We need a dancing toy robot for next Christmas, for children of five and up. A child starts it with one quick tap, without looking for a button. It plays a tune and its eyes light up. It sways from the feet up, leaning to one side on each beat, with its arms going too. The head should move at least 15 mm from side to side, and our fastest tunes run at 160 beats a minute. Children must be able to set the arms at any height, and holding a limb in mid-dance must not break anything. We also want a second play mode and a real "off". We sell 200,000 a year at about 25 dollars, so it has to leave the factory for under 7 dollars.

It must be no taller than 210 mm to fit our shelf box, and under 350 g with batteries. It runs on ordinary supermarket cells, 4.5 V and 1.5 W on the label, for at least four hours of dancing per set. Parents change the cells, children can't. It will be leaned on and pulled about: 110 N down on the head, wherever a hand lands, 50 N on the face, 50 N on an elbow, 70 N on a hand and 70 N on a foot pulled aside. It lives indoors on tables and hard floors. It has to pass EN 71 and EN 62115, and ASTM F963 for America.

We're a brand, not a factory, so a contract maker builds it. They're a normal toy plant: plastics moulding of most kinds, a tool room, painting and printing, sewing, and long hand-assembly lines. Around them are suppliers for turned, cast and pressed metal, wire goods, rubber, foam, electronics and packaging. Assembly must suit people with a screwdriver and simple fixtures. Keep the outside clean, with few visible screws from the front.

**Design reasoning**

## A lean without a fall

The sway has to start at the feet, so a waist joint over dead legs is out. Each leg becomes a link, 40 mm high between a hip and an ankle axis that both run fore and aft. Both soles stay flat on the floor.

| Legs, hips swinging 13.2° | Head moves | Body leans | Mass centre (about 100 mm up) moves |
|---|---|---|---|
| Parallel: hips and ankles equally far apart | 40·sin 13.2° = 9 mm each way | 0° | 9 mm |
| Splayed: hips 22 mm apart, ankles 53 mm | 134·sin 7.7° − 9.1 = 9 mm each way | 7.7° | 79·sin 7.7° − 9.1 = 1.5 mm |

Parallel legs only slide the body sideways. Splayed legs lean it, and the weight hardly moves, so I take them. The lean is atan(15.5·sin 13.2° / (11 + 15.5·cos 13.2°)) = 7.7°.

## One motor for four limbs

A motor per limb would multiply gears, drivers and wires, which the 7-dollar cost rules out. One size-130 motor turns a crank of 4 mm radius. Its pin runs in the upright slot of a slider, which moves 4 mm each way. Two pins on the slider drive the legs 17 mm above the hips: atan(4/17) = 13.2°. Two slots at 40° lift one arm rod by 4·tan 40° = 3.4 mm and lower the other. On 9.5 mm levers that swings the arms about 21° each way, in opposite phase. Separate connecting rods would do the same with more pieces.

160 beats a minute means 80 full sways, so from 7,500 rpm the reduction may be at most 94:1. I use a belt of 2.8:1 and three spur stages of 3:1, together 75.6:1, which gives 99 sways a minute. The belt takes the fastest and noisiest stage.

- **Available:** 0.65 mN·m × 75.6 × 0.62 = 30 mN·m at the crank, or 7.6 N at the slider in mid-stroke, its weakest place. At the motor's current limit it is 61 mN·m and 15 N.
- **Needed:** the mass centre drops about 0.55 mm at each end of the sway. Lifting 2.6 N back takes about 2·2.6·0.55/0.23 = 12 N·mm at the hips, or 0.7 N at the slider, plus inertia, the arms and friction.
- **Teeth:** 61/7.5 = 8 N on 3 mm of face at module 0.5, about 22 MPa with a form factor of 0.25. Acetal carries that.

A worm stage at about 30 % efficiency would leave 7 N at the limit. The next section shows why that is too little.

## When a child holds a leg

A 70 N pull at the ankle is 2,800 N·mm at the hip. With a rigid leg, 2,800/17 = 165 N would reach the slider's 3.4 mm pin and bend it at about 110 MPa, far beyond acetal.

So a preloaded torsion spring of 1 mm wire joins each leg to its pin. It holds until about 67 N·mm, well above the dance's need, then opens. On the far stop it reaches about 110 N·mm, or 6.5 N at the pin. Two held legs ask for 13 N and the drive has 15 N, so the crank should just keep turning. A slipping clutch in the gear train would stop every limb instead.

The forced link lands on a rib in the thigh. From there to the ankle is 23 mm: 70·23 = 1,610 N·mm, about 40 MPa in the link. That is ABS's limit, so the links are glass-filled nylon.

A hub 14.8 mm long on each 3 mm hip pin, and a tongue guided in the sole, keep the body from nodding.

## Arms that stay where they are put

Each arm sits on a driven hub. A steel leaf in the arm presses on the hub's round drum. It carries the dance motion, and slips when a child turns the arm, which then stays at any height. A ten-sided cam would stop only every 36°, and hold a thin 10 N·mm where the arm's weight needs about 8.

The leaf is 0.3 mm thick and gives about 36 N/mm, so a 0.45 mm preload less 0.08 mm of play presses with 13 N. It rubs on the drum at 5.5 mm from the axis, and the hub rubs in its bearings at about 5.1 mm. With a friction of 0.2 that holds 0.2·13·(5.5 + 5.1) = 28 N·mm. A plain friction joint would wear loose, but the leaf follows: 0.1 mm of wear still leaves about 21 N·mm.

A held arm slips at 28/9.5 = 2.9 N on its rod, or 2.9·tan 51° = 3.6 N at the slider with the friction in its slot. Two held arms ask for 7 N of the drive's 15.

A 70 N pull at the fingertip, 54 mm from the hub's axis, bends the hub's 8 mm shaft at about 39 MPa. Acetal yields above 60.

## Cells, head and wires

At 1.5 W the mean current is 0.33 A. Three AAA cells of about 1 Ah last 3 hours and miss the target. Three AA cells of about 2 Ah last 6. They stand upright in the back. Their 69 g, 22 mm behind the middle, pull the mass centre back by only 5 mm, and the heels reach 26 mm. Rails beside the plus contacts keep a reversed cell's flat end off the plate.

The easiest place to tap blind is the top of the head, so the start key is 49 by 26 mm of the crown, over a tact switch, with a rubber pad between them. The board stands under it with the eyes' LEDs. A black mask and a milky diffuser shape their light behind one smoked visor. A slide switch at the back selects the two modes, and its middle place cuts the supply.

The head is fixed to the body. Motor, cells and speaker sit in the torso, so no wire crosses a moving joint. Their pairs run up through the square neck to plugs of three different series, so they can't be swapped.

## Materials and processes at 200,000 a year

| Pieces | Material | Process, and what it asks |
|---|---|---|
| Head, torso, arms, feet, soles, cover, key, switch knob, ear caps, mask, gearbox | ABS | Injection moulded; walls mostly 1.5 to 1.8 mm, draft, halves that pull straight; the ear caps need slides behind their domes |
| Visor, diffuser | PC | Moulded; visor tool polished |
| Hands | PVC | Moulded, cored from the wrist; needs a toy-grade plasticiser |
| Gears, pulleys, crank, slider, rods, hubs | Acetal | Moulded; slides only for the pulley grooves and the hub's core |
| Leg links | PA6-GF30 | Moulded, parted through the middle |
| Crank shaft | C10C steel | Cold headed, knurled for the press fits |
| Hip springs | Spring steel | Wound |
| Arm leaves; contacts | 301 stainless; nickel-plated DC01 | Stamped |
| Key pad | NBR rubber, 50 Shore A | Moulded |
| Board | FR4 | Two layers, machine-placed |

Bought: motor, belt, speaker, switches, fuse, connectors, cells and their springs, plain pins, nut, retaining washer and screws. Standard 2 and 3 mm pins serve as gear shafts, ankle pins and hip pins. One size of tapping screw does 25 places.

## Built from behind, opened by parents at one screw

1. Build the drive up on the gearbox's back plate: crank, gears, motor and belt, then the front cover, rods, slider and hip pins.
2. Join each leg to its foot. Foot and sole trap the ankle pin between them.
3. Close each arm round leaf, hub and hand, with no grease on the drum. The leaf pushes the halves apart, so two pegs beside the hub are cemented and one screw holds the forearm.
4. Lay speaker, drive, legs and arms in the torso front, then screw on the back.
5. Press the pad into the key's stem. Put the face on the neck, plug in the leads, add key and ear caps, and screw on the head's back.
6. Fit the cells and the cover. Its screw needs a tool and stays in the cover.

The screws of the torso's and head's shells go in from behind, those of arms and soles from below. Torso and head can be reopened for repair. The arms cannot.

## Check against the brief

| Target | Verdict |
|---|---|
| At most 210 mm tall | Met: 185 mm |
| Under 350 g | 305 g estimated; to be weighed |
| Head moves 15 mm | Met: 18 mm, about 17 after play |
| 160 beats a minute | Speed met on fresh cells: 198 leans at 7,500 rpm. 160 leans take 80·75.6 = 6,050 rpm, so at least 3.6 V or 1.2 V a cell at the same load, and alkaline cells sink below that about half-way. A larger motor pulley has to be worked out for them, and worn cells tested. A lean on each beat is missed: the controller needs a sensor at the crank to slow the motor into step. Its kind and place, its leads up the neck and a plug that fits no other socket have to be worked out |
| 4.5 V, 1.5 W | 4.5 V met with three cells; 1.5 W isn't shown yet: the motor takes 1 W, eight LEDs at 6 mA about 0.2 W, and the speaker comes on top, by estimate 0.3 A or 1.4 W in all. But a steady note at half pulse width would take 4.5²/(2·32) = 0.3 W alone, so the tunes' pulse widths have to be worked out to fit. At 12 mA the LEDs would take 0.4 W and bring it to 1.6 W. The power and the eyes' brightness are to be tested |
| Four hours | About 6 by calculation; to be tested |
| Arms set at any height | Met by calculation: the round drum holds them anywhere, with 28 N·mm against 8; its grip, its wear and the slip of a held arm are to be tested |
| Start by a tap, second mode, real "off" | Mode and "off" met by a slide switch that cuts the supply; a tap in the middle of the crown key is met by calculation, with 1.2 mm of travel for the 0.48 mm needed; near the edges it isn't shown. When the tap lands beyond the ribs, the key's middle sinks only 1.2·16/35 = 0.55 mm, and at the back edge about 0.7 mm, so a switch with a stroke of 1 mm would miss it. This one needs 0.25 mm, and the pad gives 1.6/7 = 0.23 mm under its force, 0.48 mm in all. The 0.07 mm left is less than the mouldings vary, so the pad's height has to be matched to the first ones; edge taps are to be tested |
| Cells changed by parents only | Met: the cover's screw needs a tool |
| Few screws visible from the front | Met: none with the arms down, one in each raised arm |
| Limb held in the dance | Springs open before the drive stalls; to be tested |
| 110 N on head and key, 50 N on face and elbow, 70 N on hand and foot | Link and hub calculated; shells, joints and key to be tested. The key sinks 0.95 mm further than its switch before the key's ribs take the load, and a key loaded in the middle then sags about 110·38³/(48·2,200·120) = 0.5 mm further between its ribs. The rubber pad, 4 mm high, gives both and passes about 20 N to the switch; its stiffness and the switch's strength are to be tested |
| EN 71, EN 62115, ASTM F963 | To be tested |
| Indoors on tables and hard floors | Open: the grip of the hard ABS soles on smooth tops and a fall from a table are to be tested; if the feet creep, the soles need rubber pads |
| 7 dollars | Not costed; served by one motor, moulded gears, standard pins and shared links, hubs and rods |

The weak spots I accept:

- The running fits let the body nod by about 1°.
- The cemented arms can't be repaired.

One I don't accept yet: a point load in the middle of the crown key is its hardest case. If the key fails there at 110 N, its top must be made thicker.

## A dancer still out of step

The model below has no crank sensor yet, nor the larger motor pulley for worn cells, and that holds up its release.

design.py (build123d, millimetres) builds the pieces and their assembly, and ends with product, the parts list, where each made piece names the folder of its shop programs. Its other words: bodies: what moves as one, the first standing still; joins: how the copies of a body hold; joints: a tree, each at 0 in the pose drawn; flexible: thin and springy; stops: copies that meet at the end of a range; loops: pins that close a linkage; couples: gears, screws, belts and cables; followers: pushed along until they touch; cables: drawn only; order: each copy with the way it comes from, and how far; show: about six seconds of the product at work; bends: pressed aside as the other moves; yearly: how many are made in a year; spec: the ratings, loads, sizes and flows of such a product; drives: what moves each axis; tools: tool points with their payload. Part 1 of 3:

FILE: design.py
"""Robo Beats, a dancing toy robot. It faces -y, and +x is its left."""
import math
from functools import cache

from build123d import *


# ---------------------------------------------------------------- mouldings and screws
WALL, THIN, DRAFT = 1.8, 1.5, 1.0
PLAY, FINE = 0.2, 0.12  # running fits between mouldings, and on the small pins of the drive
LIP, LIP_OUT, LIP_IN = 1.2, 0.95, 1.65  # the lap of the shells: its height, and its faces under the skin
SCREW_D, PILOT, CLEAR, BOSS, WELL, SEAT = 2.2, 1.8, 2.4, 4.4, 4.6, 1.5
FRONT, BACK = -1, 1
SIDES = (1, -1)

# ---------------------------------------------------------------- head, about its own centre
HEAD_Z = 155
# x, bottom, top, depth to the front, depth to the back
HEAD_ROWS = [(0, -34, 30.3, 37, 37.7), (14, -32.6, 29.5, 35.9, 36.3), (27, -28.4, 27.1, 32.8, 32), (34, -25, 24.6, 29.4, 27.6),
             (39, -22, 21.4, 24.6, 23.3), (43, -18.5, 17.5, 18.5, 18.2)]
HEAD_FULL = {FRONT: 2.15, BACK: 1.95}
EAR_X, EAR_SEAT_R, TEMPLE_ANGLE = 43, 14.5, 18
EAR_R, EAR_HIGH = 13.6, 6.4
EAR_NECK_R, EAR_NECK_L, EAR_FLANGE_R = 10, WALL + 0.35, 12
RIDGE_X, RIDGE_W, RIDGE_HIGH, RIDGE_END = 31.3, 4.6, 1.8, {FRONT: 22, BACK: 17.5}
CROWN_X, CROWN_END, CROWN_CORNER = 24.5, {FRONT: 14, BACK: 12}, 4  # the key in the crown
CROWN_Z, CROWN_Y, CROWN_ACROSS, CROWN_ALONG = 30.4, -1, 118, 36  # its summit and its two radii
KEY_IN, KEY_FLANGE, KEY_RIB_X, KEY_TRAVEL = 3.4, 1.4, 19, 1.2
KEY_STROKE, KEY_PAD_D, KEY_PAD_H = 0.25, 4, 4  # the switch closes long before the key's ribs land; the rubber pad gives the rest
KEY_SWITCH_Z, PLUNGER_Y, PLUNGER_Z = 13.5, -1.3, 20.5
NECK_R, NECK_Z = 19, -32.4  # the neck sits on the torso
SPIGOT, SPIGOT_FLANGE = 8, 11  # half sizes of the torso's square neck inside the head
VISOR_TOP = [(35.6, 11.2), (27, 16.5), (16, 19.2), (0, 20.3)]
VISOR_CHIN = [(36.1, -10.7), (27, -16.9), (14.5, -22.7), (0, -24.8)]
VISOR_SUNK, VISOR_IN, VISOR_FLANGE = 0.3, 3.2, 1.3
EYE_X, EYE_R, EYE_BAND, EYE_GAP = 16.8, 14.5, 3, 2.2
MASK_IN, DIFFUSER_IN, HOOD_R = 4.7, 6.1, 15.7  # their depths under the face, and the hood round the LEDs
BOARD_Y, BOARD_T, BOARD_R, BOARD_TOP, BOARD_HOLE = -6.5, 1.2, 2.9, 19, (27, 19.8)
BOARD_SCREWS = [(s * BOARD_HOLE[0], k * BOARD_HOLE[1]) for s in SIDES for k in SIDES]
# JST series: pitch, the header's length beyond its pitches, its width and height, and the height with the plug in
JST = {"XH": (2.5, 2.4, 5.75, 7, 9.8), "PH": (2, 1.9, 4.5, 6, 8), "ZH": (1.5, 1.5, 3.5, 4.5, 5.6)}
SOCKETS = {"battery": (-19.5, -11, 2, "XH"), "motor": (-9, -11, 2, "PH"), "speaker": (9, -11, 2, "ZH"), "controls": (18, 11, 3, "PH")}
SOCKET_WALL, SOCKET_FLOOR = 0.55, 1.8
HEAD_SCREWS = [(s * x, z) for s in SIDES for x, z in ((33.3, 19.2), (33, -18.5))]
HEAD_SEAT_Y = 6
SWITCH_Z, SWITCH_FLOOR_Y, SWITCH_TRAVEL, SWITCH_EARS, SWITCH_Y = 17.5, 23, 2.5, 14, 19.4
KNOB_W, KNOB_H, KNOB_RECESS = 8.6, 6.2, (19.5, 8.6)
HEAD_SLOTS = [(0, 8.6, 14.5), (0, 3, 21.5), (7.6, -2.6, 6.6), (-7.6, -2.6, 6.6)]  # x, z, length

# ---------------------------------------------------------------- torso, heights from the floor
# z, left edge, right edge, depth to the front, depth to the back
PELVIS_ROWS = [(45.8, -10, 10, 18.5, 14.5), (50, -16, 16, 23.8, 19.3), (56, -24, 24, 29.6, 24), (62, -30.5, 30.5, 33.6, 26.4),
               (68, -34.6, 34.6, 35.9, 27), (73, -35.9, 35.9, 36.2, 26.8), (79, -34.8, 34.8, 33.6, 26), (90, -32.6, 32.6, 29.2, 25.2)]
BELT_ROWS = [(72.8, -36.7, 36.7, 37.1, 27.6), (75.5, -36.6, 36.6, 36.6, 27.4), (79, -35.8, 35.8, 34.9, 26.9), (83.2, -34.8, 34.8, 32.8, 26.5)]
JACKET_ROWS = [(84.8, -35.8, 35.8, 32.6, 28.8), (92, -34.2, 34.2, 31.8, 28.4), (100, -31.8, 31.8, 28.5, 27.6), (108, -28.6, 28.6, 21, 25.8),
               (115, -25, 25, 15, 22.3), (120, -21, 21, 11, 17)]
THIGH_ROWS = [(34, 17, 36.2, 11.6, 10.8), (37, 14, 38.6, 15.6, 14.8), (43, 11, 40.6, 18.4, 18.2), (52, 8.6, 41.8, 19.5, 19.8),
              (58, 9, 41.5, 19.3, 19.9), (64, 12, 40.2, 18, 18.5), (69, 16, 37.8, 13.8, 14.5), (71.8, 20, 34.5, 8, 9)]
TORSO_FULL, THIGH_FULL = 2.3, 2.5
SHOULDER_Z, SHOULDER_X, SHOULDER_R = 110.4, 39.6, 11.6
YOKE_W, YOKE_H, YOKE_DEPTH = 77.4, 24.4, {FRONT: 13.5, BACK: 19}
TOP_Z = SHOULDER_Z + YOKE_H / 2
CHEST_LOW, CHEST_HIGH, CHEST_WING = (15.5, -32.6, 102.3), (19.3, -14.6, 119.8), (31.5, -20.5, 85.5)  # corners of the breastplate
STUD_X, STUD_RISE = 37.2, 7
HIP_PAD_Z, HIP_PAD_R = 58.5, (10, 10.6)
TUBE_X, TUBE_D, TUBE_Z = 18, 4, (84, 92, 98)
GRILLE = [[(4.5, 70.6), (24, 70.6), (13.8, 55.6)], [(-4.5, 70.6), (-13.8, 55.6), (-24, 70.6)], [(0, 64.2), (-9.6, 51.6), (9.6, 51.6)]]
GRILLE_PITCH = 1.1  # of the triangles' fine ribs
SOUND_SLOTS = [(0, 60.5, 3.4), (0, 58.3, 5.6), *[(s * 10.1, z, w) for s in SIDES for z, w in ((68.2, 4.4), (66, 3.4))]]  # x, z, length; between the ribs
TORSO_SCREWS = [(s * x, z, seat) for s in SIDES for x, z, seat in ((27.6, 117.8, 0), (30.4, 71.4, 6))]
LEG_SLOT_Z = (45.5, 53.5)  # how far the slot runs up the thigh, inside and outside
SPEAKER_Z, SPEAKER_Y, SPEAKER_D, SPEAKER_H = 70, -26.8, 27, 4.5

# ---------------------------------------------------------------- battery bay for three IEC LR6 (AA) cells, 14.5 x 50.5 at most
CELL_D, CELL_L, CELL_PITCH, CELL_Y = 14.3, 50.3, 14.7, 21.9
CELL_WAYS = {-1: 1, 0: -1, 1: 1}  # each cell's place, and whether its plus end is up or down
BAY_Z, BAY_L, BAY_W, BAY_FLOOR_Y = 90.2, 53.6, 44.2, 14.7
PACK_Z, PACK_HALF, PACK_FACE = (61.6, 121.6), (25.6, 23.8), (36, 31)  # bottom and top; the top is narrower, but wide enough to take the cells
PACK_SEAT_Y, PACK_SPLIT_Z, PACK_GROOVES, PACK_HOOK_X, HOOK_L = 25, 118.6, (88.3, 112.5), 11, 1.3
TAIL_SEAT_Y, TAIL_SCREW_Z = 20, 56.6
NUT_Y, NUT_BOSS_Y = TAIL_SEAT_Y - WALL, TAIL_SEAT_Y - 4
WAIST_D, WAIST_L, RETAINER_D, RETAINER_T, RETAINER_Y = 1.8, 2.9, 5, 0.3, TAIL_SEAT_Y - 0.6  # the cover's captive screw and its washer
CONTACT_T, CONTACT_W, BARB, STRAP_Y = 0.4, 9.7, 0.2, 0.8
RAMP_Y, RAMP_L, RAMP_ANGLE = 1.8, 1, 25  # the plates' edge is turned away from the cell
RAIL_HIGH = CONTACT_T + 0.8  # a cell's pip (1 at least) reaches the plate between the rails, its flat end doesn't
COIL_D, COIL_TIP, COIL_WIRE, COIL_FREE = 9, 4, 0.6, 7  # conical, 1.3 N/mm; its coils nest
COIL_L = BAY_L - 2 * CONTACT_T - CELL_L
TAG_X, TAG_W, TAG_L = 2, 3, 5.6
CONTACT_FOOT = BAY_FLOOR_Y - CELL_Y
FORK_X, FORK_Z, FORK_Y = 21.3, (76, 96), 11.8  # where the minus lead is held off the linkage

# ---------------------------------------------------------------- arms, about the shoulder seam; the forearm lies in z = 0
ARM_X, ARM_DROP, ELBOW_X, ELBOW_ANGLE = SHOULDER_X + 0.3, 31, 18.6, 29
ELBOW_R, CUFF_LINE, WRIST = 12.6, 17.8, 24.6
FOREARM = [(14, 13.95), (WRIST + 1, 12.9)]  # along the forearm, radius
ARM_SCREW, ARM_PEGS = 12, [(14.3, s * 8.2) for s in SIDES]
ARM_PEG_D, CEMENT_PLAY = 2, 0.1  # the pegs beside the hub are cemented, and hold the halves shut against the detent spring
CUFF_R, CUFF_L, FIST_S, FIST_R, FINGER_W, FINGER_TIP = 12.9, 3, 35.7, 10, 5.5, 53.4
INDEX_Y, INDEX_R, INDEX_DROP, KNUCKLE = -1.5 * FINGER_W, 3.2, 17, (41, 5.6)  # its place across the fist, radius, droop and root
THUMB = [(4, -1.5, 3, 2), (2, -1.4, 5.2, 3.8), (0, -1.3, 5.9, 4.3), (-3, -1.1, 5.8, 4.3), (-6, -0.7, 5.3, 4.2), (-10, 0.2, 4.1, 3.7),
         (-12.4, 0.6, 3.1, 2.9), (-13.7, 0.8, 1.7, 1.6), (-14.1, 0.8, 0.6, 0.5)]  # z, shift, half length, half width
HUB_D, JOURNAL_D, STUB_D, HUB_COLLAR_D, HUB_COLLAR_T = 8, 11, 9.5, 14.6, 1.5
HUB_ROOT_R, HUB_LEVER, HUB_PIN = 5, 9.5, 3
HUB_X, HUB_CONE_X, HUB_RIB_X, HORN_Y = (20.6, 23, 58), (31.5, 34.3), 23.2, 2.5
CAM_X, DRUM_D = (43.4, 48.9), 11  # the round drum in the arm
KEEPERS, KEEPER_Y = [(s * 28.6, SHOULDER_Z - 6.5) for s in SIDES], 2.8  # washer screws that keep the hubs in the open torso
HUB_DROP = -5  # the slant of the hub's lever in mid-stroke; the arm may stand at any angle to it
DETENT_L, DETENT_W, DETENT_T, DETENT_SPAN, DETENT_PRELOAD = 15.6, 5, 0.3, 14.2, 0.45
DETENT_SEAT = DRUM_D / 2 + DETENT_T - DETENT_PRELOAD

# ---------------------------------------------------------------- legs and feet
HIP_X, HIP_Z, HIP_PIN, HIP_PIN_L, HIP_PIN_Y = 11, 60, 3, 28, -12  # the hips are narrower than the ankles, so that the body rolls
HIP_HUB_D, HIP_HUB_L, HIP_BOSS, HIP_STOP = 7.5, 14.8, 7, 16
ANKLE_X, ANKLE_Z, ANKLE_SWING = 26.5, 20, 15
LEG_Y, LEG_T, LEG_W, LEG_WEB = 2.4, 4, 8.2, 2.8
LEG_TAIL, LEG_LUG, LEG_TONGUE, LEG_KNEE = 17, (8.5, 12), ANKLE_Z - WALL - PLAY, (17.4, -17)
# A preloaded spring couples each leg to the slider: 67 N mm until it opens, 110 N mm with the leg forced onto its far stop
SAVER_WIRE, SAVER_R, SAVER_PITCH, SAVER_TURNS, SAVER_FREE = 1, 4.5, 1.05, 3, 44
SAVER_GAP, SAVER_KNEE, SAVER_BEND, SAVER_REACH = 3.5, 7.4, 2, 20
# about the point under the left ankle: z, inner edge, outer edge, toe, heel
SHOE_ROWS = [(1.2, -17, 24.2, -36.2, 26.2), (6, -16.7, 23.5, -33.6, 25), (12, -16, 22, -28.8, 22.8), (17, -15.2, 20.5, -23.6, 20.2),
             (21, -14.2, 18.6, -17.8, 17.6), (23, -12.4, 16.2, -13.4, 14.6)]
BUMPER_ROWS = [(4.6, -17.5, 25.2, -37.1, 23.5), (8, -17.1, 24.4, -34.2, 22.4), (12.5, -16.5, 23.3, -30, 20.6),
               (17, -15.6, 22, -25.2, 18.2), (22, -13.8, 19.7, -17.4, 14.6)]
SKIRT = (1.2, -17.7, 25.5, -37.5, 23.8)
SHOE_CORNERS = (7.5, 13.5, 6, 6)  # toe inside, toe outside, heel outside, heel inside
BUMPER_EDGE, TOE_CAP_Y = (17.3, 12.4), -25
COLLAR_R, COLLAR_Z, SOCK_R, SOCK_Z = 13.2, 25.8, 7.8, 28.2
SOLE_SCREWS, SOLE_SEAT_Z = [(4, -21), (4, 15)], 6

# ---------------------------------------------------------------- drive, all
MODULE, PINION, WHEEL, SHIFT = 0.5, 10, 30, 0.3
CENTRES = MODULE * (PINION + WHEEL) / 2
PINION_W, WHEEL_W, GEAR_STEP, SHAFT_D, SHAFT_L = 3.5, 2.5, 3, 2, 14
PRESS = 0.08  # on knurled shafts, whose ridges stand 0.08 above the diameter drawn
MOTOR_AT, MOTOR_Y, MOTOR_W, MOTOR_H, MOTOR_L, MOTOR_SHAFT_L = (0, 103), -15, 20, 15, 25, 9.5  # size 130
CRANK_AT, CRANK_R, CRANK_PIN, CRANK_SHAFT_L, KNURL_L = (0, 85), 4, 3, 16, 9.2
BLIND = 0.8  # the floor of a blind bore, on which a pressed shaft stops
MOTOR_PULLEY_R, PULLEY_R, PULLEY_W, BELT_D, BELT_Y, BELT_BITE = 2.5, 7, 3.4, 1.2, -18.5, 0.04
GATE_R, GATE_SUNK = 3.8, 1  # the wheels are fed in a hollow of their face
BOX_FRONT_Y, BOX_SPLIT_Y, BOX_BACK_Y = -22.1, -6.6, -5.1
BOX_OUTLINE = [(22.3, 65.4), (22.3, 92), (12, 101), (12, 112.4)]  # the left half
BOX_SCREWS, BOX_EARS = [(19, 68.7), (-19, 68.7), (-8.6, 91.2)], [(s * 26.6, 90) for s in SIDES]
TRAY_X, TRAY_Z, TRAY_Y, DOWEL_D = 23.9, 53, -12, 2.5
BOX_DOWELS = [(s * (TRAY_X - 1.9), TRAY_Z + 1.9) for s in SIDES]
PLATE_T, ROD_Y, SLIDER_Y = 2.2, -4.9, -2.4
GUIDE_X, GUIDE_Z, GUIDE_D, DRIVE_PIN = 20.5, 78, 4.4, 3.4
ROD_X, ROD_W, ROD_GUIDE_Z, CAM_Z, CAM_ANGLE = 16.5, 7.2, 100.2, 88, 40
OVERRUN = 0.2  # guide slots are this much longer than the stroke at each end


def toward(at, angle, length):
    return at[0] + length * math.cos(math.radians(angle)), at[1] + length * math.sin(math.radians(angle))


MESH_ANGLES = (-90, 15, 75)  # from the crank to the third, second and first shaft
THIRD_AT = toward(CRANK_AT, MESH_ANGLES[0], CENTRES)
SECOND_AT = toward(THIRD_AT, MESH_ANGLES[1], CENTRES)
FIRST_AT = toward(SECOND_AT, MESH_ANGLES[2], CENTRES)
GEAR_Y = BOX_SPLIT_Y - PLAY  # the back of the rearmost gears
DRIVE_Z = HIP_Z + LEG_TAIL
HIPS = [(s * HIP_X, HIP_Z) for s in SIDES]
HIP_BOSS_Y = LEG_Y + HIP_HUB_L / 2 + PLAY
SAVER_X = (SAVER_GAP + SAVER_WIRE) / 2
SAVER_CROSS = math.degrees(math.atan(SAVER_X / SAVER_KNEE) + math.asin(SAVER_R / math.hypot(SAVER_X, SAVER_KNEE)))  # the legs cross, so that opening them winds it up
SAVER_WRAP = 360 * SAVER_TURNS + 180 + 2 * SAVER_CROSS
SAVER_L = SAVER_WRAP / 360 * SAVER_PITCH + SAVER_WIRE
SAVER_STOP_Y = LEG_Y + LEG_T / 2 + SAVER_L + PLAY
ROD_LIFT = CRANK_R * math.tan(math.radians(CAM_ANGLE))
HUB_PIN_Y, HUB_PIN_Z = toward((0, SHOULDER_Z), 180 + HUB_DROP, HUB_LEVER)


# ================================================================ shaping helpers
def tan(degrees):
    return math.tan(math.radians(degrees))


def facing(side, y=0.0):
    """The plane at y that looks to the front or the back; its own y is the height. Seen from the back, x runs the other way."""
    return Plane((0, y, 0), x_dir=(-side, 0, 0), z_dir=(0, side, 0))


def mirrored(points):
    """A half outline, followed by its mirror image."""
    return [*points, *[(-x, z) for x, z in reversed(points) if x]]


def figure(points, r=0.0):
    """A polygon with round corners."""
    with BuildSketch() as s:
        turn = sum(a[0] * b[1] - a[1] * b[0] for a, b in zip(points, [*points[1:], points[0]]))
        Polygon(*(points if turn > 0 else points[::-1]), align=None)
        if r:
            fillet(s.vertices(), r)
    return s.face()


def oblong(x0, x1, z0, z1, r=0.0):
    return figure([(x0, z0), (x1, z0), (x1, z1), (x0, z1)], r)


def stadium(x, z, length, width, angle=0):
    with BuildSketch() as s:
        with Locations((x, z)):
            SlotOverall(length, width, rotation=angle)
    return s.face()


def upright(face, z0, z1, draft=0.0):
    """An outline in (x, y), drawn from z0 to z1; with draft it narrows on the way."""
    with BuildPart() as p:
        extrude(face if face.normal_at().Z > 0 else -face, abs(z1 - z0), taper=draft)
    return Pos(0, 0, z0) * (p.solid() if z1 > z0 else p.solid().mirror(Plane.XY))


def prism(face, y0, y1, draft=0.0):
    """The same for an outline in (x, z), drawn from y0 to y1."""
    return Plane.XZ * upright(face, -y0, -y1, draft)


def turned(at, *profile):
    """A round feature about the line along y through at = (x, z), from its (diameter, y) corners."""
    corners = [(0, profile[0][1]), *[(d / 2, y) for d, y in profile], (0, profile[-1][1])]
    return Pos(at[0], 0, at[1]) * Solid.revolve(figure(corners), 360, Axis.Y)


def post(at, y0, y1, d, draft=0.55):
    """A boss, pin or hole, d across at y0; it grows toward y1, or shrinks if the draft is negative."""
    return turned(at, (d, y0), (d + 2 * abs(y1 - y0) * tan(draft), y1))


def pilot(at, y0, y1, d=PILOT):
    """A cored hole with a lead-in at y0."""
    way = math.copysign(1, y1 - y0)
    return turned(at, (d + 0.8, y0 - 0.1 * way), (d + 0.05, y0 + 0.3 * way), (d + 0.05 - 2 * tan(0.6) * abs(y1 - y0), y1))


def well(at, seat_y):
    """The hole for a screw that is put in from the back."""
    return turned(at, (CLEAR, seat_y - 1), (CLEAR, seat_y + SEAT), (WELL, seat_y + SEAT), (WELL + 0.7, seat_y + 36))


def seat_for(at, y0, y1, d, lead=0.5):
    """A blind bore for a pin of diameter d, with its lead-in at y0."""
    way, mouth = math.copysign(1, y1 - y0), d + 0.02 + 2 * tan(0.6) * (abs(y1 - y0) - lead)
    return turned(at, (mouth + 2 * lead, y0), (mouth, y0 + lead * way), (d + 0.02, y1))


def evened(rows, count):
    """Rows at even steps, on curves that pass through the given ones and never overshoot them."""
    steps = [math.hypot(b[0] - a[0], max(abs(v - u) for u, v in zip(a[1:], b[1:]))) for a, b in zip(rows, rows[1:])]
    rates = [[(v - u) / h for u, v in zip(a, b)] for a, b, h in zip(rows, rows[1:], steps)]
    slopes = [rates[0], *([2 * p * q / (p + q) if p * q > 0 else 0 for p, q in zip(a, b)] for a, b in zip(rates, rates[1:])), rates[-1]]
    out = []
    for i in range(count):
        s, k = i * sum(steps) / (count - 1), 0
        while k < len(steps) - 1 and s > steps[k]:
            s, k = s - steps[k], k + 1
        t, h = s / steps[k], steps[k]
        out.append([(1 + 2 * t) * (1 - t) ** 2 * a + t * (1 - t) ** 2 * h * p + t * t * (3 - 2 * t) * b + t * t * (t - 1) * h * q
                    for a, b, p, q in zip(rows[k], rows[k + 1], slopes[k], slopes[k + 1])])
    return out


def inset(rows, wall, ways):
    """The rows of the surface that lies wall under the given one. ways: +1 for a size that grows inward, -1 for one that shrinks."""
    out = []
    for k, row in enumerate(rows):
        a, b = rows[max(k - 1, 0)], rows[min(k + 1, len(rows) - 1)]
        out.append([row[0], *(row[i] + way * wall * math.hypot(1, (b[i] - a[i]) / (b[0] - a[0])) for i, way in enumerate(ways, 1))])
    return out


def half_body(rows, side, full, wall=0.0, along="z", count=11, ends=(1, 1)):
    """The front or back half of a sculpted body, lofted through arches that lean in from the parting for draft.
    full: 2 is an ellipse, more is squarer. With wall, the room inside; ends says which ends are shut."""
    rows = evened(inset([(*r[:3], r[3 if side == FRONT else 4]) for r in rows], wall, (1, -1, -1)), count)
    past, arches = 1.0, []
    for k, (t, u0, u1, depth) in enumerate(rows):
        tilt = tan(1.5) * (1 - 2 * k / (count - 1))
        place = lambda u, v: Vector(u, side * v, t + tilt * v) if along == "z" else Vector(t + tilt * v, side * v, u)
        mid, half, lean = (u0 + u1) / 2, (u1 - u0) / 2, tan(1.2)
        points = []
        for angle in range(0, 181, 15):
            c, s = math.cos(math.radians(angle)), math.sin(math.radians(angle))
            r = (abs(c) ** full + abs(s) ** full) ** (-1 / full)
            points.append(place(mid + (half - lean * depth * r * s) * r * c, (depth + past) * r * s - past))
        ways = [(place(-lean, way) - place(0, 0)) * (depth * math.pi / 12) for way in (1, -1)]
        arch = Edge.make_spline(points, ways, parameters=list(range(13)), scale=False)
        arches.append(Wire([arch, Edge.make_line(points[-1], points[0])]))
    (t0, *_), (t1, *_) = rows[0], rows[-1]
    body = Solid.make_loft(arches)
    if wall > 0:
        t0, t1 = t0 + wall * ends[0] - (not ends[0]), t1 - wall * ends[1] + (not ends[1])
        return body & prism(oblong(-60, 60, t0, t1) if along == "z" else oblong(t0, t1, -60, 60), -0.5 * side, 50 * side, 1.5)
    return body & prism(oblong(-60, 60, -60, 140), 0, 50 * side)


def faceted(planes, wall=0.0):
    """What lies behind all the planes, each given by a point and its outward normal."""
    block = Solid.make_box(200, 200, 300, Plane((-100, -100, -100)))
    for point, normal in planes:
        block = block.split(Plane(Vector(point) - Vector(normal).normalized() * wall, z_dir=normal), Keep.BOTTOM)
    return block


def paired(point, normal):
    """A plane and its mirror image."""
    return [((s * point[0], *tuple(point)[1:]), (s * tuple(normal)[0], *tuple(normal)[1:])) for s in SIDES]


def sunk(face, skin, side, depth):
    """A recess with that outline whose floor follows the skin."""
    return prism(face, 2 * side, 60 * side) - Pos(0, -side * depth, 0) * skin


def lap(form, side):
    """The tongue on the front shell's rim, or the rebate for it in the back shell's; form gives the body under a wall."""
    def outline(wall):
        rim = form(side, wall).faces().sort_by(Axis.Y)[-1 if side == FRONT else 0]
        return Pos(0, -rim.center().Y, 0) * rim

    if side == FRONT:
        return Solid.extrude(outline(LIP_OUT), (0, LIP, 0)) - Solid.extrude(Pos(0, -1, 0) * outline(LIP_IN), (0, 3, 0))
    return Solid.extrude(Pos(0, -1, 0) * outline(LIP_OUT - 0.15), (0, 1 + LIP + PLAY, 0))


# ================================================================ head
@cache
def head_body(side, wall=0.0):
    rows = [(-x, *rest) for x, *rest in reversed(HEAD_ROWS[1:])] + HEAD_ROWS
    return half_body(rows, side, HEAD_FULL[side], wall, along="x", count=15)


@cache
def head_form(side, wall=0.0):
    """The head with its conical temples, cut off flat inside the neck."""
    x = EAR_X - wall / math.cos(math.radians(TEMPLE_ANGLE))
    temples = figure([(-x - 2, 0), *mirrored([(-x - 2, EAR_SEAT_R - 2 / tan(TEMPLE_ANGLE)), (30 * tan(TEMPLE_ANGLE) - x, EAR_SEAT_R + 30)]), (x + 2, 0)])
    with BuildPart() as p:
        add(head_body(side, wall))
        add(Solid.revolve(temples, 360, Axis.X), mode=Mode.INTERSECT)
        add(prism(oblong(-50, 50, NECK_Z + max(wall, 0.6), 40), -side, 50 * side, 1.5), mode=Mode.INTERSECT)
    return p.solid()


def visor_outline(grow=0.0):
    top = [(x + grow * x / VISOR_TOP[0][0], z + grow * (1 - 0.3 * (x == VISOR_TOP[0][0]))) for x, z in VISOR_TOP]
    chin = [(x + grow * x / VISOR_CHIN[0][0], z - grow * (1 - 0.4 * (x == VISOR_CHIN[0][0]))) for x, z in VISOR_CHIN]
    with BuildSketch() as s:
        with BuildLine():
            brow, jaw = Spline(*mirrored(top)), Spline(*mirrored(chin))
            Line(brow @ 0, jaw @ 0)
            Line(brow @ 1, jaw @ 1)
        make_face()
    return s.face()


def ear_hexagon(grow):
    """The ear cap's neck, which keys it in the head's seam."""
    with BuildSketch() as s:
        RegularPolygon(EAR_NECK_R + grow, 6, rotation=90)
    return s.face()


def crown_outline(grow=0.0):
    """The key, seen from above."""
    x, front, back = CROWN_X + grow, -CROWN_END[FRONT] - grow, CROWN_END[BACK] + grow
    return figure(mirrored([(x - 0.4, front), (x, 0), (x - 0.4, back)]), CROWN_CORNER + grow)


def crown(depth):
    """What lies depth under the key's face."""
    axis = Axis((0, 0, CROWN_Z - CROWN_ACROSS), (0, 1, 0))
    section = Face(Wire.make_circle(CROWN_ALONG - depth, Plane((0, CROWN_Y, CROWN_Z - CROWN_ALONG), x_dir=(0, 0, -1), z_dir=(1, 0, 0))))
    return Solid.revolve(section.rotate(axis, -30), 60, axis)


@cache
def head_skin(side):
    """One half of the head as one solid, with neck and ridges."""
    neck = [(NECK_Z, -NECK_R, NECK_R, NECK_R - 0.5, NECK_R - 0.5), (NECK_Z + 9, -NECK_R - 0.5, NECK_R + 0.5, NECK_R, NECK_R)]
    ridge = [(-RIDGE_W / 2 - 1.6, 14), (RIDGE_W / 2 + 1.6, 14), (RIDGE_W / 2 - 1, 32), (1 - RIDGE_W / 2, 32)]
    with BuildPart() as p:
        add(head_form(side))
        add(half_body(neck, side, 2, count=3))
        for s in SIDES:
            add(head_body(side, -RIDGE_HIGH) & prism(Pos(s * RIDGE_X, 0) * figure(ridge), -side, side * RIDGE_END[side], DRAFT))
    return p.solid()


def head_openings(side):
    """The notches in the rim for the ears, the key and the torso's neck."""
    ears = [Solid.extrude(Plane.YZ.offset(s * (EAR_X - 4)) * ear_hexagon(0.1), (s * 6, 0, 0)) for s in SIDES]
    neck = prism(oblong(-SPIGOT - 0.15, SPIGOT + 0.15, NECK_Z - 3, NECK_Z + 4), -2 * side, side * (SPIGOT + 0.1), 1.5)
    return [*ears, upright(crown_outline(PLAY), 22.6, 34), neck]


def head_lap(side):
    """The lap runs under the cheeks."""
    grow, whole = 0.3 * (side == BACK), lap(head_body, side)
    return [whole & prism(oblong(s * (20.5 - grow), s * (30 + grow), -40, -15), -2, 3) for s in SIDES]


def make_head_front():
    skin = head_body(FRONT)
    with BuildPart() as room:
        add(head_form(FRONT, WALL))
        add([post(at, 0, -30, BOSS, 0.8) for at in HEAD_SCREWS] + [post(at, BOARD_Y, -30, BOSS, 0.8) for at in BOARD_SCREWS], mode=Mode.SUBTRACT)
    with BuildPart() as p:
        add(head_skin(FRONT))
        add(Pos(0, -0.7, 0) * skin & prism(visor_outline(1.7), -10, -50))  # the bead round the visor
        add(sunk(figure(mirrored([(9.5, 23.4), (12, 27.4)]), 0.8), skin, FRONT, 0.5) & prism(oblong(-20, 20, 20, 32), -CROWN_END[FRONT] - 1.6, -40), mode=Mode.SUBTRACT)
        add(room.part, mode=Mode.SUBTRACT)
        add(head_lap(FRONT))
        add([post(at, HEAD_SEAT_Y, 0, BOSS - 0.25, 0.8) for at in HEAD_SCREWS])
        add([prism(visor_outline(), -12, -50), *head_openings(FRONT)], mode=Mode.SUBTRACT)
        add([pilot(at, HEAD_SEAT_Y, -4) for at in HEAD_SCREWS] + [pilot(at, BOARD_Y, BOARD_Y - 10) for at in BOARD_SCREWS], mode=Mode.SUBTRACT)
    return p.part


def make_head_back():
    skin = head_body(BACK)
    switch_screws = [(s * SWITCH_EARS, SWITCH_Z) for s in SIDES]
    with BuildPart() as room:
        add(head_form(BACK, WALL))
        add(sunk(figure(mirrored([(5, -27), (5, -6.5), (13, -6.5), (13, 11)])), head_body(BACK, WALL), BACK, 1.0), mode=Mode.SUBTRACT)  # backs the slots
        add([post(at, HEAD_SEAT_Y, 32, WELL + 2.4) for at in HEAD_SCREWS] + [post(at, SWITCH_Y, 36, BOSS) for at in switch_screws], mode=Mode.SUBTRACT)
        add(prism(stadium(0, SWITCH_Z, KNOB_RECESS[0] + 3.4, KNOB_RECESS[1] + 3.4), 40, SWITCH_FLOOR_Y - THIN, DRAFT), mode=Mode.SUBTRACT)
        gusset = faceted([((0, HEAD_SEAT_Y, BOARD_TOP - 2.5), (0, -0.35, -1))])
        add([prism(oblong(s * (KEY_RIB_X - 0.9), s * (KEY_RIB_X + 0.9), BOARD_TOP - 12, BOARD_TOP + 0.2), 32, HEAD_SEAT_Y, 0.55) & gusset for s in SIDES], mode=Mode.SUBTRACT)  # stop the key
    with BuildPart() as p:
        add(head_skin(BACK))
        add([sunk(stadium(x, z, length, 3.4), skin, BACK, 1.5) for x, z, length in HEAD_SLOTS], mode=Mode.SUBTRACT)
        add(sunk(oblong(-2.9, 2.9, -25.5, 0.2, 2), skin, BACK, 1.2), mode=Mode.SUBTRACT)
        add(room.part, mode=Mode.SUBTRACT)
        add(head_lap(BACK), mode=Mode.SUBTRACT)
        add(head_openings(BACK), mode=Mode.SUBTRACT)
        add(prism(stadium(0, SWITCH_Z, KNOB_RECESS[0] + 0.4, KNOB_RECESS[1] + 0.4), 36, SWITCH_FLOOR_Y, DRAFT), mode=Mode.SUBTRACT)
        add(prism(stadium(0, SWITCH_Z, KNOB_W + 2 * (SWITCH_TRAVEL + 2 * PLAY), KNOB_H + 2 * PLAY), SWITCH_FLOOR_Y - 2, SWITCH_FLOOR_Y + 1), mode=Mode.SUBTRACT)
        add([well(at, HEAD_SEAT_Y) for at in HEAD_SCREWS] + [pilot(at, SWITCH_Y, SWITCH_Y + 6.5) for at in switch_screws], mode=Mode.SUBTRACT)
        add([post(at, HEAD_SEAT_Y, -1, BOSS + 2 * PLAY) for at in HEAD_SCREWS], mode=Mode.SUBTRACT)
    return p.part


def eye_arcs(grow=0.0):
    """The four luminous arcs, from behind the diffuser to beyond the face."""
    flare, y0, y1 = 0.2, -20, -40
    with BuildPart() as p:
        for s in SIDES:
            add(turned((s * EYE_X, 0), (2 * (EYE_R + grow + flare), y0), (2 * (EYE_R + grow), y1)))
            add(turned((s * EYE_X, 0), (2 * (EYE_R - EYE_BAND - grow - flare), y0), (2 * (EYE_R - EYE_BAND - grow), y1)), mode=Mode.SUBTRACT)
        add(prism(oblong(-40, 40, grow - EYE_GAP / 2, EYE_GAP / 2 - grow), y1, y0, 0.6), mode=Mode.SUBTRACT)
    return p.part


def make_visor():
    """One unbroken smoked lens; the eyes shine through it."""
    lens = head_body(FRONT, VISOR_SUNK)
    with BuildPart() as p:
        add(lens & prism(visor_outline(0.05), -14, -50, DRAFT))
        add(head_body(FRONT, WALL + 0.05) & prism(visor_outline(VISOR_FLANGE), -11, -50) & prism(oblong(-14, 14, -30, 30), -10, -50, DRAFT))  # flanges at brow and chin
        add(head_body(FRONT, VISOR_IN), mode=Mode.SUBTRACT)
        lands = [(40, 0), (40, -21.4), (35, -21.4), (27, -23), (14, -23), (14, -20.7)]  # they blunt the inner edge
        add(upright(figure(mirrored(lands)), -30, 30), mode=Mode.SUBTRACT)
        add(sunk(figure(mirrored([(5.2, -21.4), (6.8, -23.4)])), lens, FRONT, 0.6), mode=Mode.SUBTRACT)  # the mouth, and a slash at each side
        add([sunk(figure([(s * 6.4, -21.2), (s * 7.4, -21.2), (s * 9, -23), (s * 8, -23)]), lens, FRONT, 0.6) for s in SIDES], mode=Mode.SUBTRACT)
    return p.part


def hood_outline(grow=0.0):
    return stadium(0, 0, 2 * (EYE_X + HOOD_R + grow), 2 * (HOOD_R + grow))


def make_eye_diffuser():
    """A milky shell behind the mask; its low arcs fill the mask's windows."""
    with BuildPart() as p:
        add(head_body(FRONT, MASK_IN + 0.03) & prism(hood_outline(-0.25), -18, -40, 0.6))
        add(eye_arcs() & head_body(FRONT, VISOR_IN + 0.2))
        add(head_body(FRONT, DIFFUSER_IN), mode=Mode.SUBTRACT)
    return p.part


def make_light_mask():
    """The black face behind the visor. Its hood keeps the light in and bears on the board; four ribs centre it between the board's bosses."""
    with BuildPart() as hood:
        add(prism(hood_outline(THIN + 0.35), -34, BOARD_Y, DRAFT))
        for x, z in BOARD_SCREWS:
            eye = (math.copysign(EYE_X, x), 0)
            reach, way = math.dist(eye, (x, z)) - BOSS / 2 - 0.25, math.degrees(math.atan2(z, x - eye[0]))
            add(prism(Pos(*eye) * Rot(0, 0, way) * oblong(HOOD_R, reach, -0.85, 0.85), -30, BOARD_Y, 0.55))
        add(prism(hood_outline(0.35), BOARD_Y, -40, DRAFT), mode=Mode.SUBTRACT)
    with BuildPart() as p:
        add(head_body(FRONT, VISOR_IN + 0.03) & prism(visor_outline(0.3), BOARD_Y, -50, 0.55))
        add(head_body(FRONT, MASK_IN) - hood.part, mode=Mode.SUBTRACT)
        add([eye_arcs(0.1), *[post((x, z), BOARD_Y, -30, BOSS + 0.2, 0.8) for x, z in BOARD_SCREWS if z < 0]], mode=Mode.SUBTRACT)
    return p.part


def make_crown_key():
    """The key that starts the dance. Its rubber pad rests on the switch's plunger, flanges keep it under the shells, and two ribs land on the board and the head's back."""
    with BuildPart() as p:
        add(crown(0) & upright(crown_outline(0.1), 20, 32, DRAFT))
        for side in SIDES:
            add(head_body(side, WALL + 0.05) & upright(oblong(-16, 16, side * (CROWN_END[side] - 1), side * (CROWN_END[side] + KEY_FLANGE + 0.1), 0.5), 20, 32, DRAFT))
        add(crown(KEY_IN), mode=Mode.SUBTRACT)
        add(crown(WALL) & upright(crown_outline(-THIN), 20, 32, DRAFT), mode=Mode.SUBTRACT)
        ribs = [upright(oblong(s * (KEY_RIB_X - 0.7), s * (KEY_RIB_X + 0.7), -9, 9), 30, BOARD_TOP + KEY_TRAVEL, 0.55) for s in SIDES]
        foot = PLUNGER_Z + KEY_PAD_H
        stem = peg((0, PLUNGER_Y), (KEY_PAD_D, foot), (4.2, 30)) - peg((0, PLUNGER_Y), (1.9, foot), (1.7, 28.4))
        add([part & crown(WALL / 2) for part in (*ribs, stem)])
    return p.part


def make_key_pad():
    """About the top of the switch's plunger; its stalk is pressed into the key's stem."""
    with BuildPart() as p:
        add(peg((0, 0), (KEY_PAD_D, 0), (KEY_PAD_D, KEY_PAD_H), (1.94, KEY_PAD_H), (1.81, KEY_PAD_H + 2.5)))
    return p.part


def make_ear_cap():
    """Its axis is z; z = 0 lies on the head."""
    dome_r, rise, bore = EAR_R - 1.1, EAR_HIGH - 1.5, EAR_NECK_R * math.cos(math.radians(30)) - 1.3
    with BuildPart() as p:
        with BuildSketch(Plane.XZ):
            with BuildLine():
                Polyline((0, 0), (EAR_R, 0), (EAR_R - 0.1, 1.2), (dome_r, 1.5))
                RadiusArc((dome_r, 1.5), (0, EAR_HIGH), -(dome_r ** 2 + rise ** 2) / (2 * rise))
                Line((0, EAR_HIGH), (0, 0))
            make_face()
        revolve(axis=Axis.Z)
        extrude(ear_hexagon(0), -EAR_NECK_L)
        with BuildSketch(Plane.XY.offset(-EAR_NECK_L)):
            Circle(EAR_FLANGE_R)
        extrude(amount=-1.3)
        add(peg((0, 0), (2 * bore, -4), (2 * bore - 0.3, 2), (6, 3.4)), mode=Mode.SUBTRACT)
        with BuildSketch(Plane.XZ):  # the groove across the dome
            with BuildLine():
                floor = ThreePointArc((-10.2, 2.3), (0, EAR_HIGH - 0.9), (10.2, 2.3))
                Polyline(floor @ 1, (10.5, 8), (-10.5, 8), floor @ 0)
            make_face()
        extrude(amount=2, both=True, mode=Mode.SUBTRACT)
        add(peg((0, 0), (2 * dome_r - 1.2, 1.7), (2 * dome_r - 0.8, 3)) - peg((0, 0), (2 * dome_r - 1.9, 1.6), (2 * dome_r - 2.3, 3.1)), mode=Mode.SUBTRACT)  # the ring round it
    return p.part


def make_switch_slider():
    """About the switch's middle, in the head's directions."""
    flange_y, face = SWITCH_Y + 0.3, ((0, SWITCH_FLOOR_Y + 5, 0), (0, 1, 0.75))
    with BuildPart() as p:
        add(prism(stadium(0, 0, KNOB_W + 4 * SWITCH_TRAVEL - 0.4, KNOB_H + 1.2), flange_y, SWITCH_FLOOR_Y - THIN - PLAY))
        add(prism(stadium(0, 0, KNOB_W, KNOB_H), flange_y + 1, 34, DRAFT) & faceted([face]))
        add([prism(oblong(x - 0.3, x + 0.3, -5, 5), SWITCH_FLOOR_Y, 35) - faceted([face], 0.35) for x in (-2.6, -1.3, 0, 1.3, 2.6)], mode=Mode.SUBTRACT)
        add(prism(oblong(-1.65, 1.65, -1.65, 1.65), flange_y, 34, 0.6) & faceted([face], 1.5), mode=Mode.SUBTRACT)
    return p.part


# ================================================================ torso
@cache
def pelvis(side, wall=0.0):
    return half_body(PELVIS_ROWS, side, TORSO_FULL, wall, ends=(1, 0))


@cache
def belt(side, wall=0.0):
    return half_body(BELT_ROWS, side, TORSO_FULL, wall, count=5)


@cache
def thigh(side, s, wall=0.0):
    body = half_body(THIGH_ROWS, side, THIGH_FULL, wall, count=13)
    return body if s > 0 else body.mirror(Plane.YZ)


def breastplate(wall=0.0):
    """A sloping front between two facets, which run down as wings beside the arch of the belly."""
    low, high, wing = Vector(CHEST_LOW), Vector(CHEST_HIGH), Vector(CHEST_WING)
    plate = faceted([(low, (high - low).cross(Vector(-1, 0, 0))), *paired(CHEST_LOW, (wing - low).cross(high - low)), (high, (0, -0.06, 1)),
                     *paired((32.6, -20, 85.5), (1, -0.08, 0.36)), ((0, -20, 85.6), (0, -0.05, -1)), ((0, -6, 0), (0, 1, 0))], wall)
    brow = Vector(0, -0.8, -1)
    arch = faceted([(low, -brow), *paired(CHEST_LOW, (wing - Vector(1, 0, 0) - low).cross(Vector(-0.3, 1, -0.5)))], -wall)
    return plate - arch


def yoke(side, wall=0.0):
    """The block that carries the shoulders, and the short barrels that meet the arms."""
    y0, x = -0.5 * side * bool(wall), SHOULDER_X - wall
    with BuildPart() as p:
        add(prism(stadium(0, SHOULDER_Z, YOKE_W - 2 * wall, YOKE_H - 2 * wall), y0, side * (YOKE_DEPTH[side] - wall), 1.5))
        fillet(p.faces().sort_by(Axis.Y)[-1 if side == BACK else 0].edges(), 0.6 if wall else 1.8)
        barrel = Solid.make_cylinder(SHOULDER_R - wall, 2 * x + 2, Plane((-x - 1, 0, SHOULDER_Z), x_dir=(0, -side, 0), z_dir=(1, 0, 0)))
        add(barrel & prism(oblong(-x, x, 90, 130), y0, 20 * side, DRAFT))
    return p.solid()


def neck_spigot(side):
    """The square neck and its flange, which the head's halves trap.."""
    ledge = TOP_Z + WALL + 0.25
    return prism(figure(mirrored([(SPIGOT, TOP_Z - 1), (SPIGOT, ledge), (SPIGOT_FLANGE, ledge), (SPIGOT_FLANGE, ledge + WALL)])), 0, side * SPIGOT, 1.5)


def collar(wall=0.0):
    return half_body([(112, -17, 17, 17.6, 0), (TOP_Z - 0.5, -16.6, 16.6, 17.2, 0)], FRONT, 2, wall, count=3)


@cache
def torso_form(side, wall=0.0):
    """One half of the body as one solid; with wall, the room inside it."""
    with BuildPart() as p:
        add(pelvis(side, wall))
        add(half_body(JACKET_ROWS, side, TORSO_FULL, wall, count=9))
        add([thigh(side, s, wall) for s in SIDES])
        add(yoke(side, wall))
        if side == FRONT:
            add([breastplate(wall), collar(wall)])
    return p.solid()


@cache
def torso_skin(side):
    """The half with what runs across the seam: neck, belt, side panels, buckles and hip pads."""
    with BuildPart() as p:
        add(torso_form(side))
        add([belt(side), neck_spigot(side)])
        for s in SIDES:
            add(belt(side, -0.45) & prism(figure([(s * 22.5, 75.6), (s * 40, 75.6), (s * 40, 82.2), (s * 23.5, 82.2)]), 0, -40 if side == FRONT else 8.6, 0.6))
            add(belt(side, -1.6) & prism(oblong(s * 30, s * 42, 77.6, 81.2), 0, 4.7 * side, 3))
            with BuildPart(mode=Mode.PRIVATE) as oval:
                with BuildSketch(Plane.YZ.offset(s * 33)):
                    with Locations((0, HIP_PAD_Z)):
                        Ellipse(*HIP_PAD_R, rotation=90)
                extrude(amount=s * 12)
            add(thigh(side, s, -0.9) & oval.part)
            add(sunk(oblong(s * 21.3, s * 33.4, 32, 37.8), thigh(side, s), side, 1.1), mode=Mode.SUBTRACT)  # the notch under the knee
    return p.solid()

def torso_openings(side):
    """The notches in the rim for the shoulder hubs, and the leads' way through the neck."""
    half = [(SHOULDER_X + 2, JOURNAL_D / 2 + 0.1), (HUB_CONE_X[1], JOURNAL_D / 2 + 0.1), (HUB_CONE_X[0] - 0.2, HUB_D / 2 + 0.08)]
    bore = Pos(0, 0, SHOULDER_Z) * Rot(90 * side, 0, 0) * spindle(*mirrored(half)[::-1])
    return [bore, prism(oblong(WALL - SPIGOT, SPIGOT - WALL, TOP_Z - 5, TOP_Z + 8), -2 * side, side * (SPIGOT - WALL), 1.5)]


def hub_ribs(side):
    """The inner bearings of the shoulder hubs."""
    return [prism(oblong(s * (HUB_RIB_X - 0.25), s * (HUB_RIB_X + 1.6), SHOULDER_Z - 6.5, TOP_Z), 24 * side, -side, 0.55) for s in SIDES]


def hub_horns():
    """The front bearings rise past the seam, and lead the hubs in.."""
    r = HUB_D / 2 + 0.08
    horn = [(0, r), (HORN_Y - 0.7, r), (HORN_Y, r + 0.6), (HORN_Y, r + 1.5), (0, r + 1.55)]
    return [Solid.extrude(Plane.YZ.offset(s * (HUB_RIB_X + 0.05)) * figure([(y, SHOULDER_Z + k * z) for y, z in horn]), (s * 1.25, 0, 0)) for s in SIDES for k in SIDES]


def hip_stops():
    """Ribs in the thighs, against which a leg is stopped when it is forced outward."""
    knee = (Pos(HIP_X, HIP_Z) * Rot(0, 0, HIP_STOP) * Pos(*LEG_KNEE)).position
    rib = prism(Pos(knee) * Rot(0, 0, 36) * oblong(-0.15, 14, -0.9, 0.9), 20, 0.2, 0.55) & thigh(BACK, 1, WALL - 0.3)
    return [rib, rib.mirror(Plane.YZ)]


def saver_ribs():
    """A rib above each hip's boss keeps the spring's rear leg on the link's lug and on the slider's pin.."""
    return [prism(oblong(x - 0.75, x + 0.75, z, z + LEG_LUG[0] - 0.6), 26, SAVER_STOP_Y, 0.55) - post((x, z), HIP_BOSS_Y + 0.1, 0, HIP_HUB_D + 0.6) for x, z in HIPS]


def grille(corners, belly):
    """A triangle of the belly: a shallow hollow with fine ribs across it."""
    with BuildSketch() as grooves:
        with Locations(*[(0, GRILLE_PITCH * k) for k in range(46, 65)]):
            Rectangle(60, GRILLE_PITCH / 2)
        add(offset(figure(corners, 2.6), -1.1, mode=Mode.PRIVATE), mode=Mode.INTERSECT)
    floor = Pos(0, 0.8, 0) * belly
    return [sunk(figure(corners, 2.6), belly, FRONT, 0.5), Part([prism(face, -2, -60) for face in grooves.faces() if face.area > 1]) - floor]


def leg_slots(grow=0.0):
    inner, outer = LEG_SLOT_Z
    return [prism(figure([(s * (8 - grow), 30), (s * 48, 30), (s * 48, outer + grow), (s * 30, outer + grow), (s * 20, inner + grow), (s * (8 - grow), inner + grow)]),
                  -1, 2 * LEG_Y + grow, 1.5) for s in SIDES]


def torso_lap(side):
    """The lap runs along the flanks and round the crotch."""
    grow = 0.3 * (side == BACK)
    stretches = [prism(oblong(-45, 45, z0 - grow, z1 + grow), -2, 3) for z0, z1 in ((55, 66), (76, 97))] + [prism(oblong(-6 - grow, 6 + grow, 40, 50), -2, 3)]
    whole = lap(torso_form, side)
    return [piece for stretch in stretches for piece in (whole & stretch).solids()]


def make_torso_front():
    belly, speaker = pelvis(FRONT), (0, SPEAKER_Z)
    with BuildPart() as room:
        add(torso_form(FRONT, WALL))
        add(hub_ribs(FRONT), mode=Mode.SUBTRACT)
        add([post((x, z), 0, -24, BOSS) for x, z, _ in TORSO_SCREWS] + [post(at, BOX_BACK_Y - THIN, -26, BOSS) for at in BOX_EARS], mode=Mode.SUBTRACT)
        add([post(at, 0, -24, BOSS) for at in KEEPERS] + [post(at, TRAY_Y, -26, DOWEL_D + 2.7) for at in BOX_DOWELS], mode=Mode.SUBTRACT)
        add([prism(oblong(s * (HUB_RIB_X + 1), s * (x + BOSS / 2 + 0.15), z - 0.6, TOP_Z + 1), -24, 0.5, 0.55) for s in SIDES for x, z, _ in TORSO_SCREWS[:1]], mode=Mode.SUBTRACT)
        add([prism(oblong(x - 0.9, x + 0.9, z - 10, z), -30, BOX_BACK_Y - THIN - 0.4, 0.55) for x, z in BOX_EARS], mode=Mode.SUBTRACT)  # gussets
        ring = post(speaker, SPEAKER_Y + 2.5, -40, SPEAKER_D + 2.6, DRAFT) - turned(speaker, (SPEAKER_D + 0.3, -20), (SPEAKER_D + 0.1, SPEAKER_Y), (SPEAKER_D - 1.4, SPEAKER_Y), (SPEAKER_D - 1.9, -41))
        add(ring, mode=Mode.SUBTRACT)  # the speaker's seat
    with BuildPart() as p:
        add(torso_skin(FRONT))
        for corners in GRILLE:
            for cut in grille(corners, belly):
                add(cut, mode=Mode.SUBTRACT)
        add(prism(figure(mirrored([(9.6, 80.6), (11.2, 84)]), 0.6), -20, -45) - Pos(0, 0.3, 0) * belly, mode=Mode.SUBTRACT)  # the notch in the belt
        for s in SIDES:
            with BuildPart(mode=Mode.PRIVATE) as tube:
                add(prism(stadium(s * TUBE_X, (TUBE_Z[0] + TUBE_Z[2]) / 2, TUBE_Z[2] - TUBE_Z[0], TUBE_D + 0.3, 90), -22, -31.8, DRAFT))
                fillet(tube.faces().sort_by(Axis.Y)[0].edges(), 1.5)
                add(prism(oblong(s * 14, s * 22, TUBE_Z[1] - 0.3, TUBE_Z[1] + 0.3), -31.2, -34), mode=Mode.SUBTRACT)
            add(tube.part)
            add(sunk(figure([(s * 24.9, 43.6), (s * 29.3, 43.6), (s * 27.1, 40.6)]), thigh(FRONT, s), FRONT, 0.5), mode=Mode.SUBTRACT)
            add([turned((s * STUD_X, SHOULDER_Z + k * STUD_RISE), (2.8, -7), (2.7, -11.2), (2, -11.9), (0.8, -12.2)) for k in SIDES])
            bracket = [(19.2, 113.4), (20.3, 113.4), (22.8, 106), (20.6, 105), (20.4, 105.9), (21.7, 106.5)]
            add(sunk(figure([(s * x, z) for x, z in bracket]), breastplate(), FRONT, 0.6) & breastplate(-0.5), mode=Mode.SUBTRACT)
            seam = [(19.6, 117.4), (21.9, 114.2), (31, 88.4), (30.5, 88.2), (21.45, 113.95), (19.2, 117.1)]  # the line down each wing
            add(sunk(figure([(s * x, z) for x, z in seam]), breastplate(), FRONT, 0.7) & breastplate(-0.5), mode=Mode.SUBTRACT)
            # the ribbed hollow of each shoulder pad
            pad = figure([(s * 23, 119.2), (s * 30.6, 119.2), (s * 35, 111.6), (s * 34.6, 104.6), (s * 29.4, 101.2)], 2)
            y = -YOKE_DEPTH[FRONT]
            add(prism(pad, y - 0.1, y + 0.8, 5) - [prism(oblong(s * 20, s * 38, z, z + 0.6), y + 0.5, y + 2) for z in (105, 107, 109, 111, 113, 115, 117)], mode=Mode.SUBTRACT)
        add(room.part, mode=Mode.SUBTRACT)
        add(torso_lap(FRONT))
        add([post((x, z), seat, 0, BOSS - 0.2) for x, z, seat in TORSO_SCREWS if seat] + [post(at, KEEPER_Y, 0, BOSS - 0.1) for at in KEEPERS] + hub_horns())
        add([*torso_openings(FRONT), *[prism(stadium(x, z, length, 1.1), SPEAKER_Y - 0.2, -45) for x, z, length in SOUND_SLOTS]], mode=Mode.SUBTRACT)
        add([pilot((x, z), seat, seat - 9) for x, z, seat in TORSO_SCREWS] + [pilot(at, BOX_BACK_Y - THIN, -15) for at in BOX_EARS], mode=Mode.SUBTRACT)
        add([pilot(at, KEEPER_Y, -9) for at in KEEPERS] + [seat_for(at, TRAY_Y, TRAY_Y - 4.5, DOWEL_D + 0.06) for at in BOX_DOWELS], mode=Mode.SUBTRACT)
    return p.part


def pack_outline(grow=0.0):
    (z0, z1), (low, high) = PACK_Z, PACK_HALF
    return figure(mirrored([(low + grow, z0 - grow), (high + grow, z1 + grow)]), 3.2 + grow)


def pack(wall=0.0):
    """The backpack beyond its seat: a leaning face with chamfers all round."""
    (z0, z1), (low, high), (deep, shallow) = PACK_Z, PACK_HALF, PACK_FACE
    face = Vector(0, z1 - z0, deep - shallow)
    edges = [((0, deep, z0), face), *paired((low - 4.4, deep, z0), face.normalized() + Vector(0.9, 0, 0.03)), ((0, shallow + 0.3, z1 - 3.8), (0, 1, 0.95)),
             ((0, deep - 0.5, z0 + 6), (0, 1, -1)), *paired((low - 6.4, deep - 0.5, z0 + 7.6), (0.75, 1, -0.75))]
    return prism(pack_outline(-wall), PACK_SEAT_Y - bool(wall), 40, 1.5) & faceted(edges, wall)


def tail_outline(grow=0.0):
    return figure(mirrored([(7 + grow, 53.6 - grow), (14.6 + grow, 59.6 - grow / 2), (14.6 + grow, PACK_Z[0] + 1.2)]))


def bay_ends():
    """For the bottom and the top of the bay: the contacts' plane, whose x runs from a bridge toward the end contact, y to the back and z to the cells."""
    return [Plane((0, CELL_Y, BAY_Z + way * BAY_L / 2), x_dir=(-way, 0, 0), z_dir=(0, 0, -way)) for way in (-1, 1)]
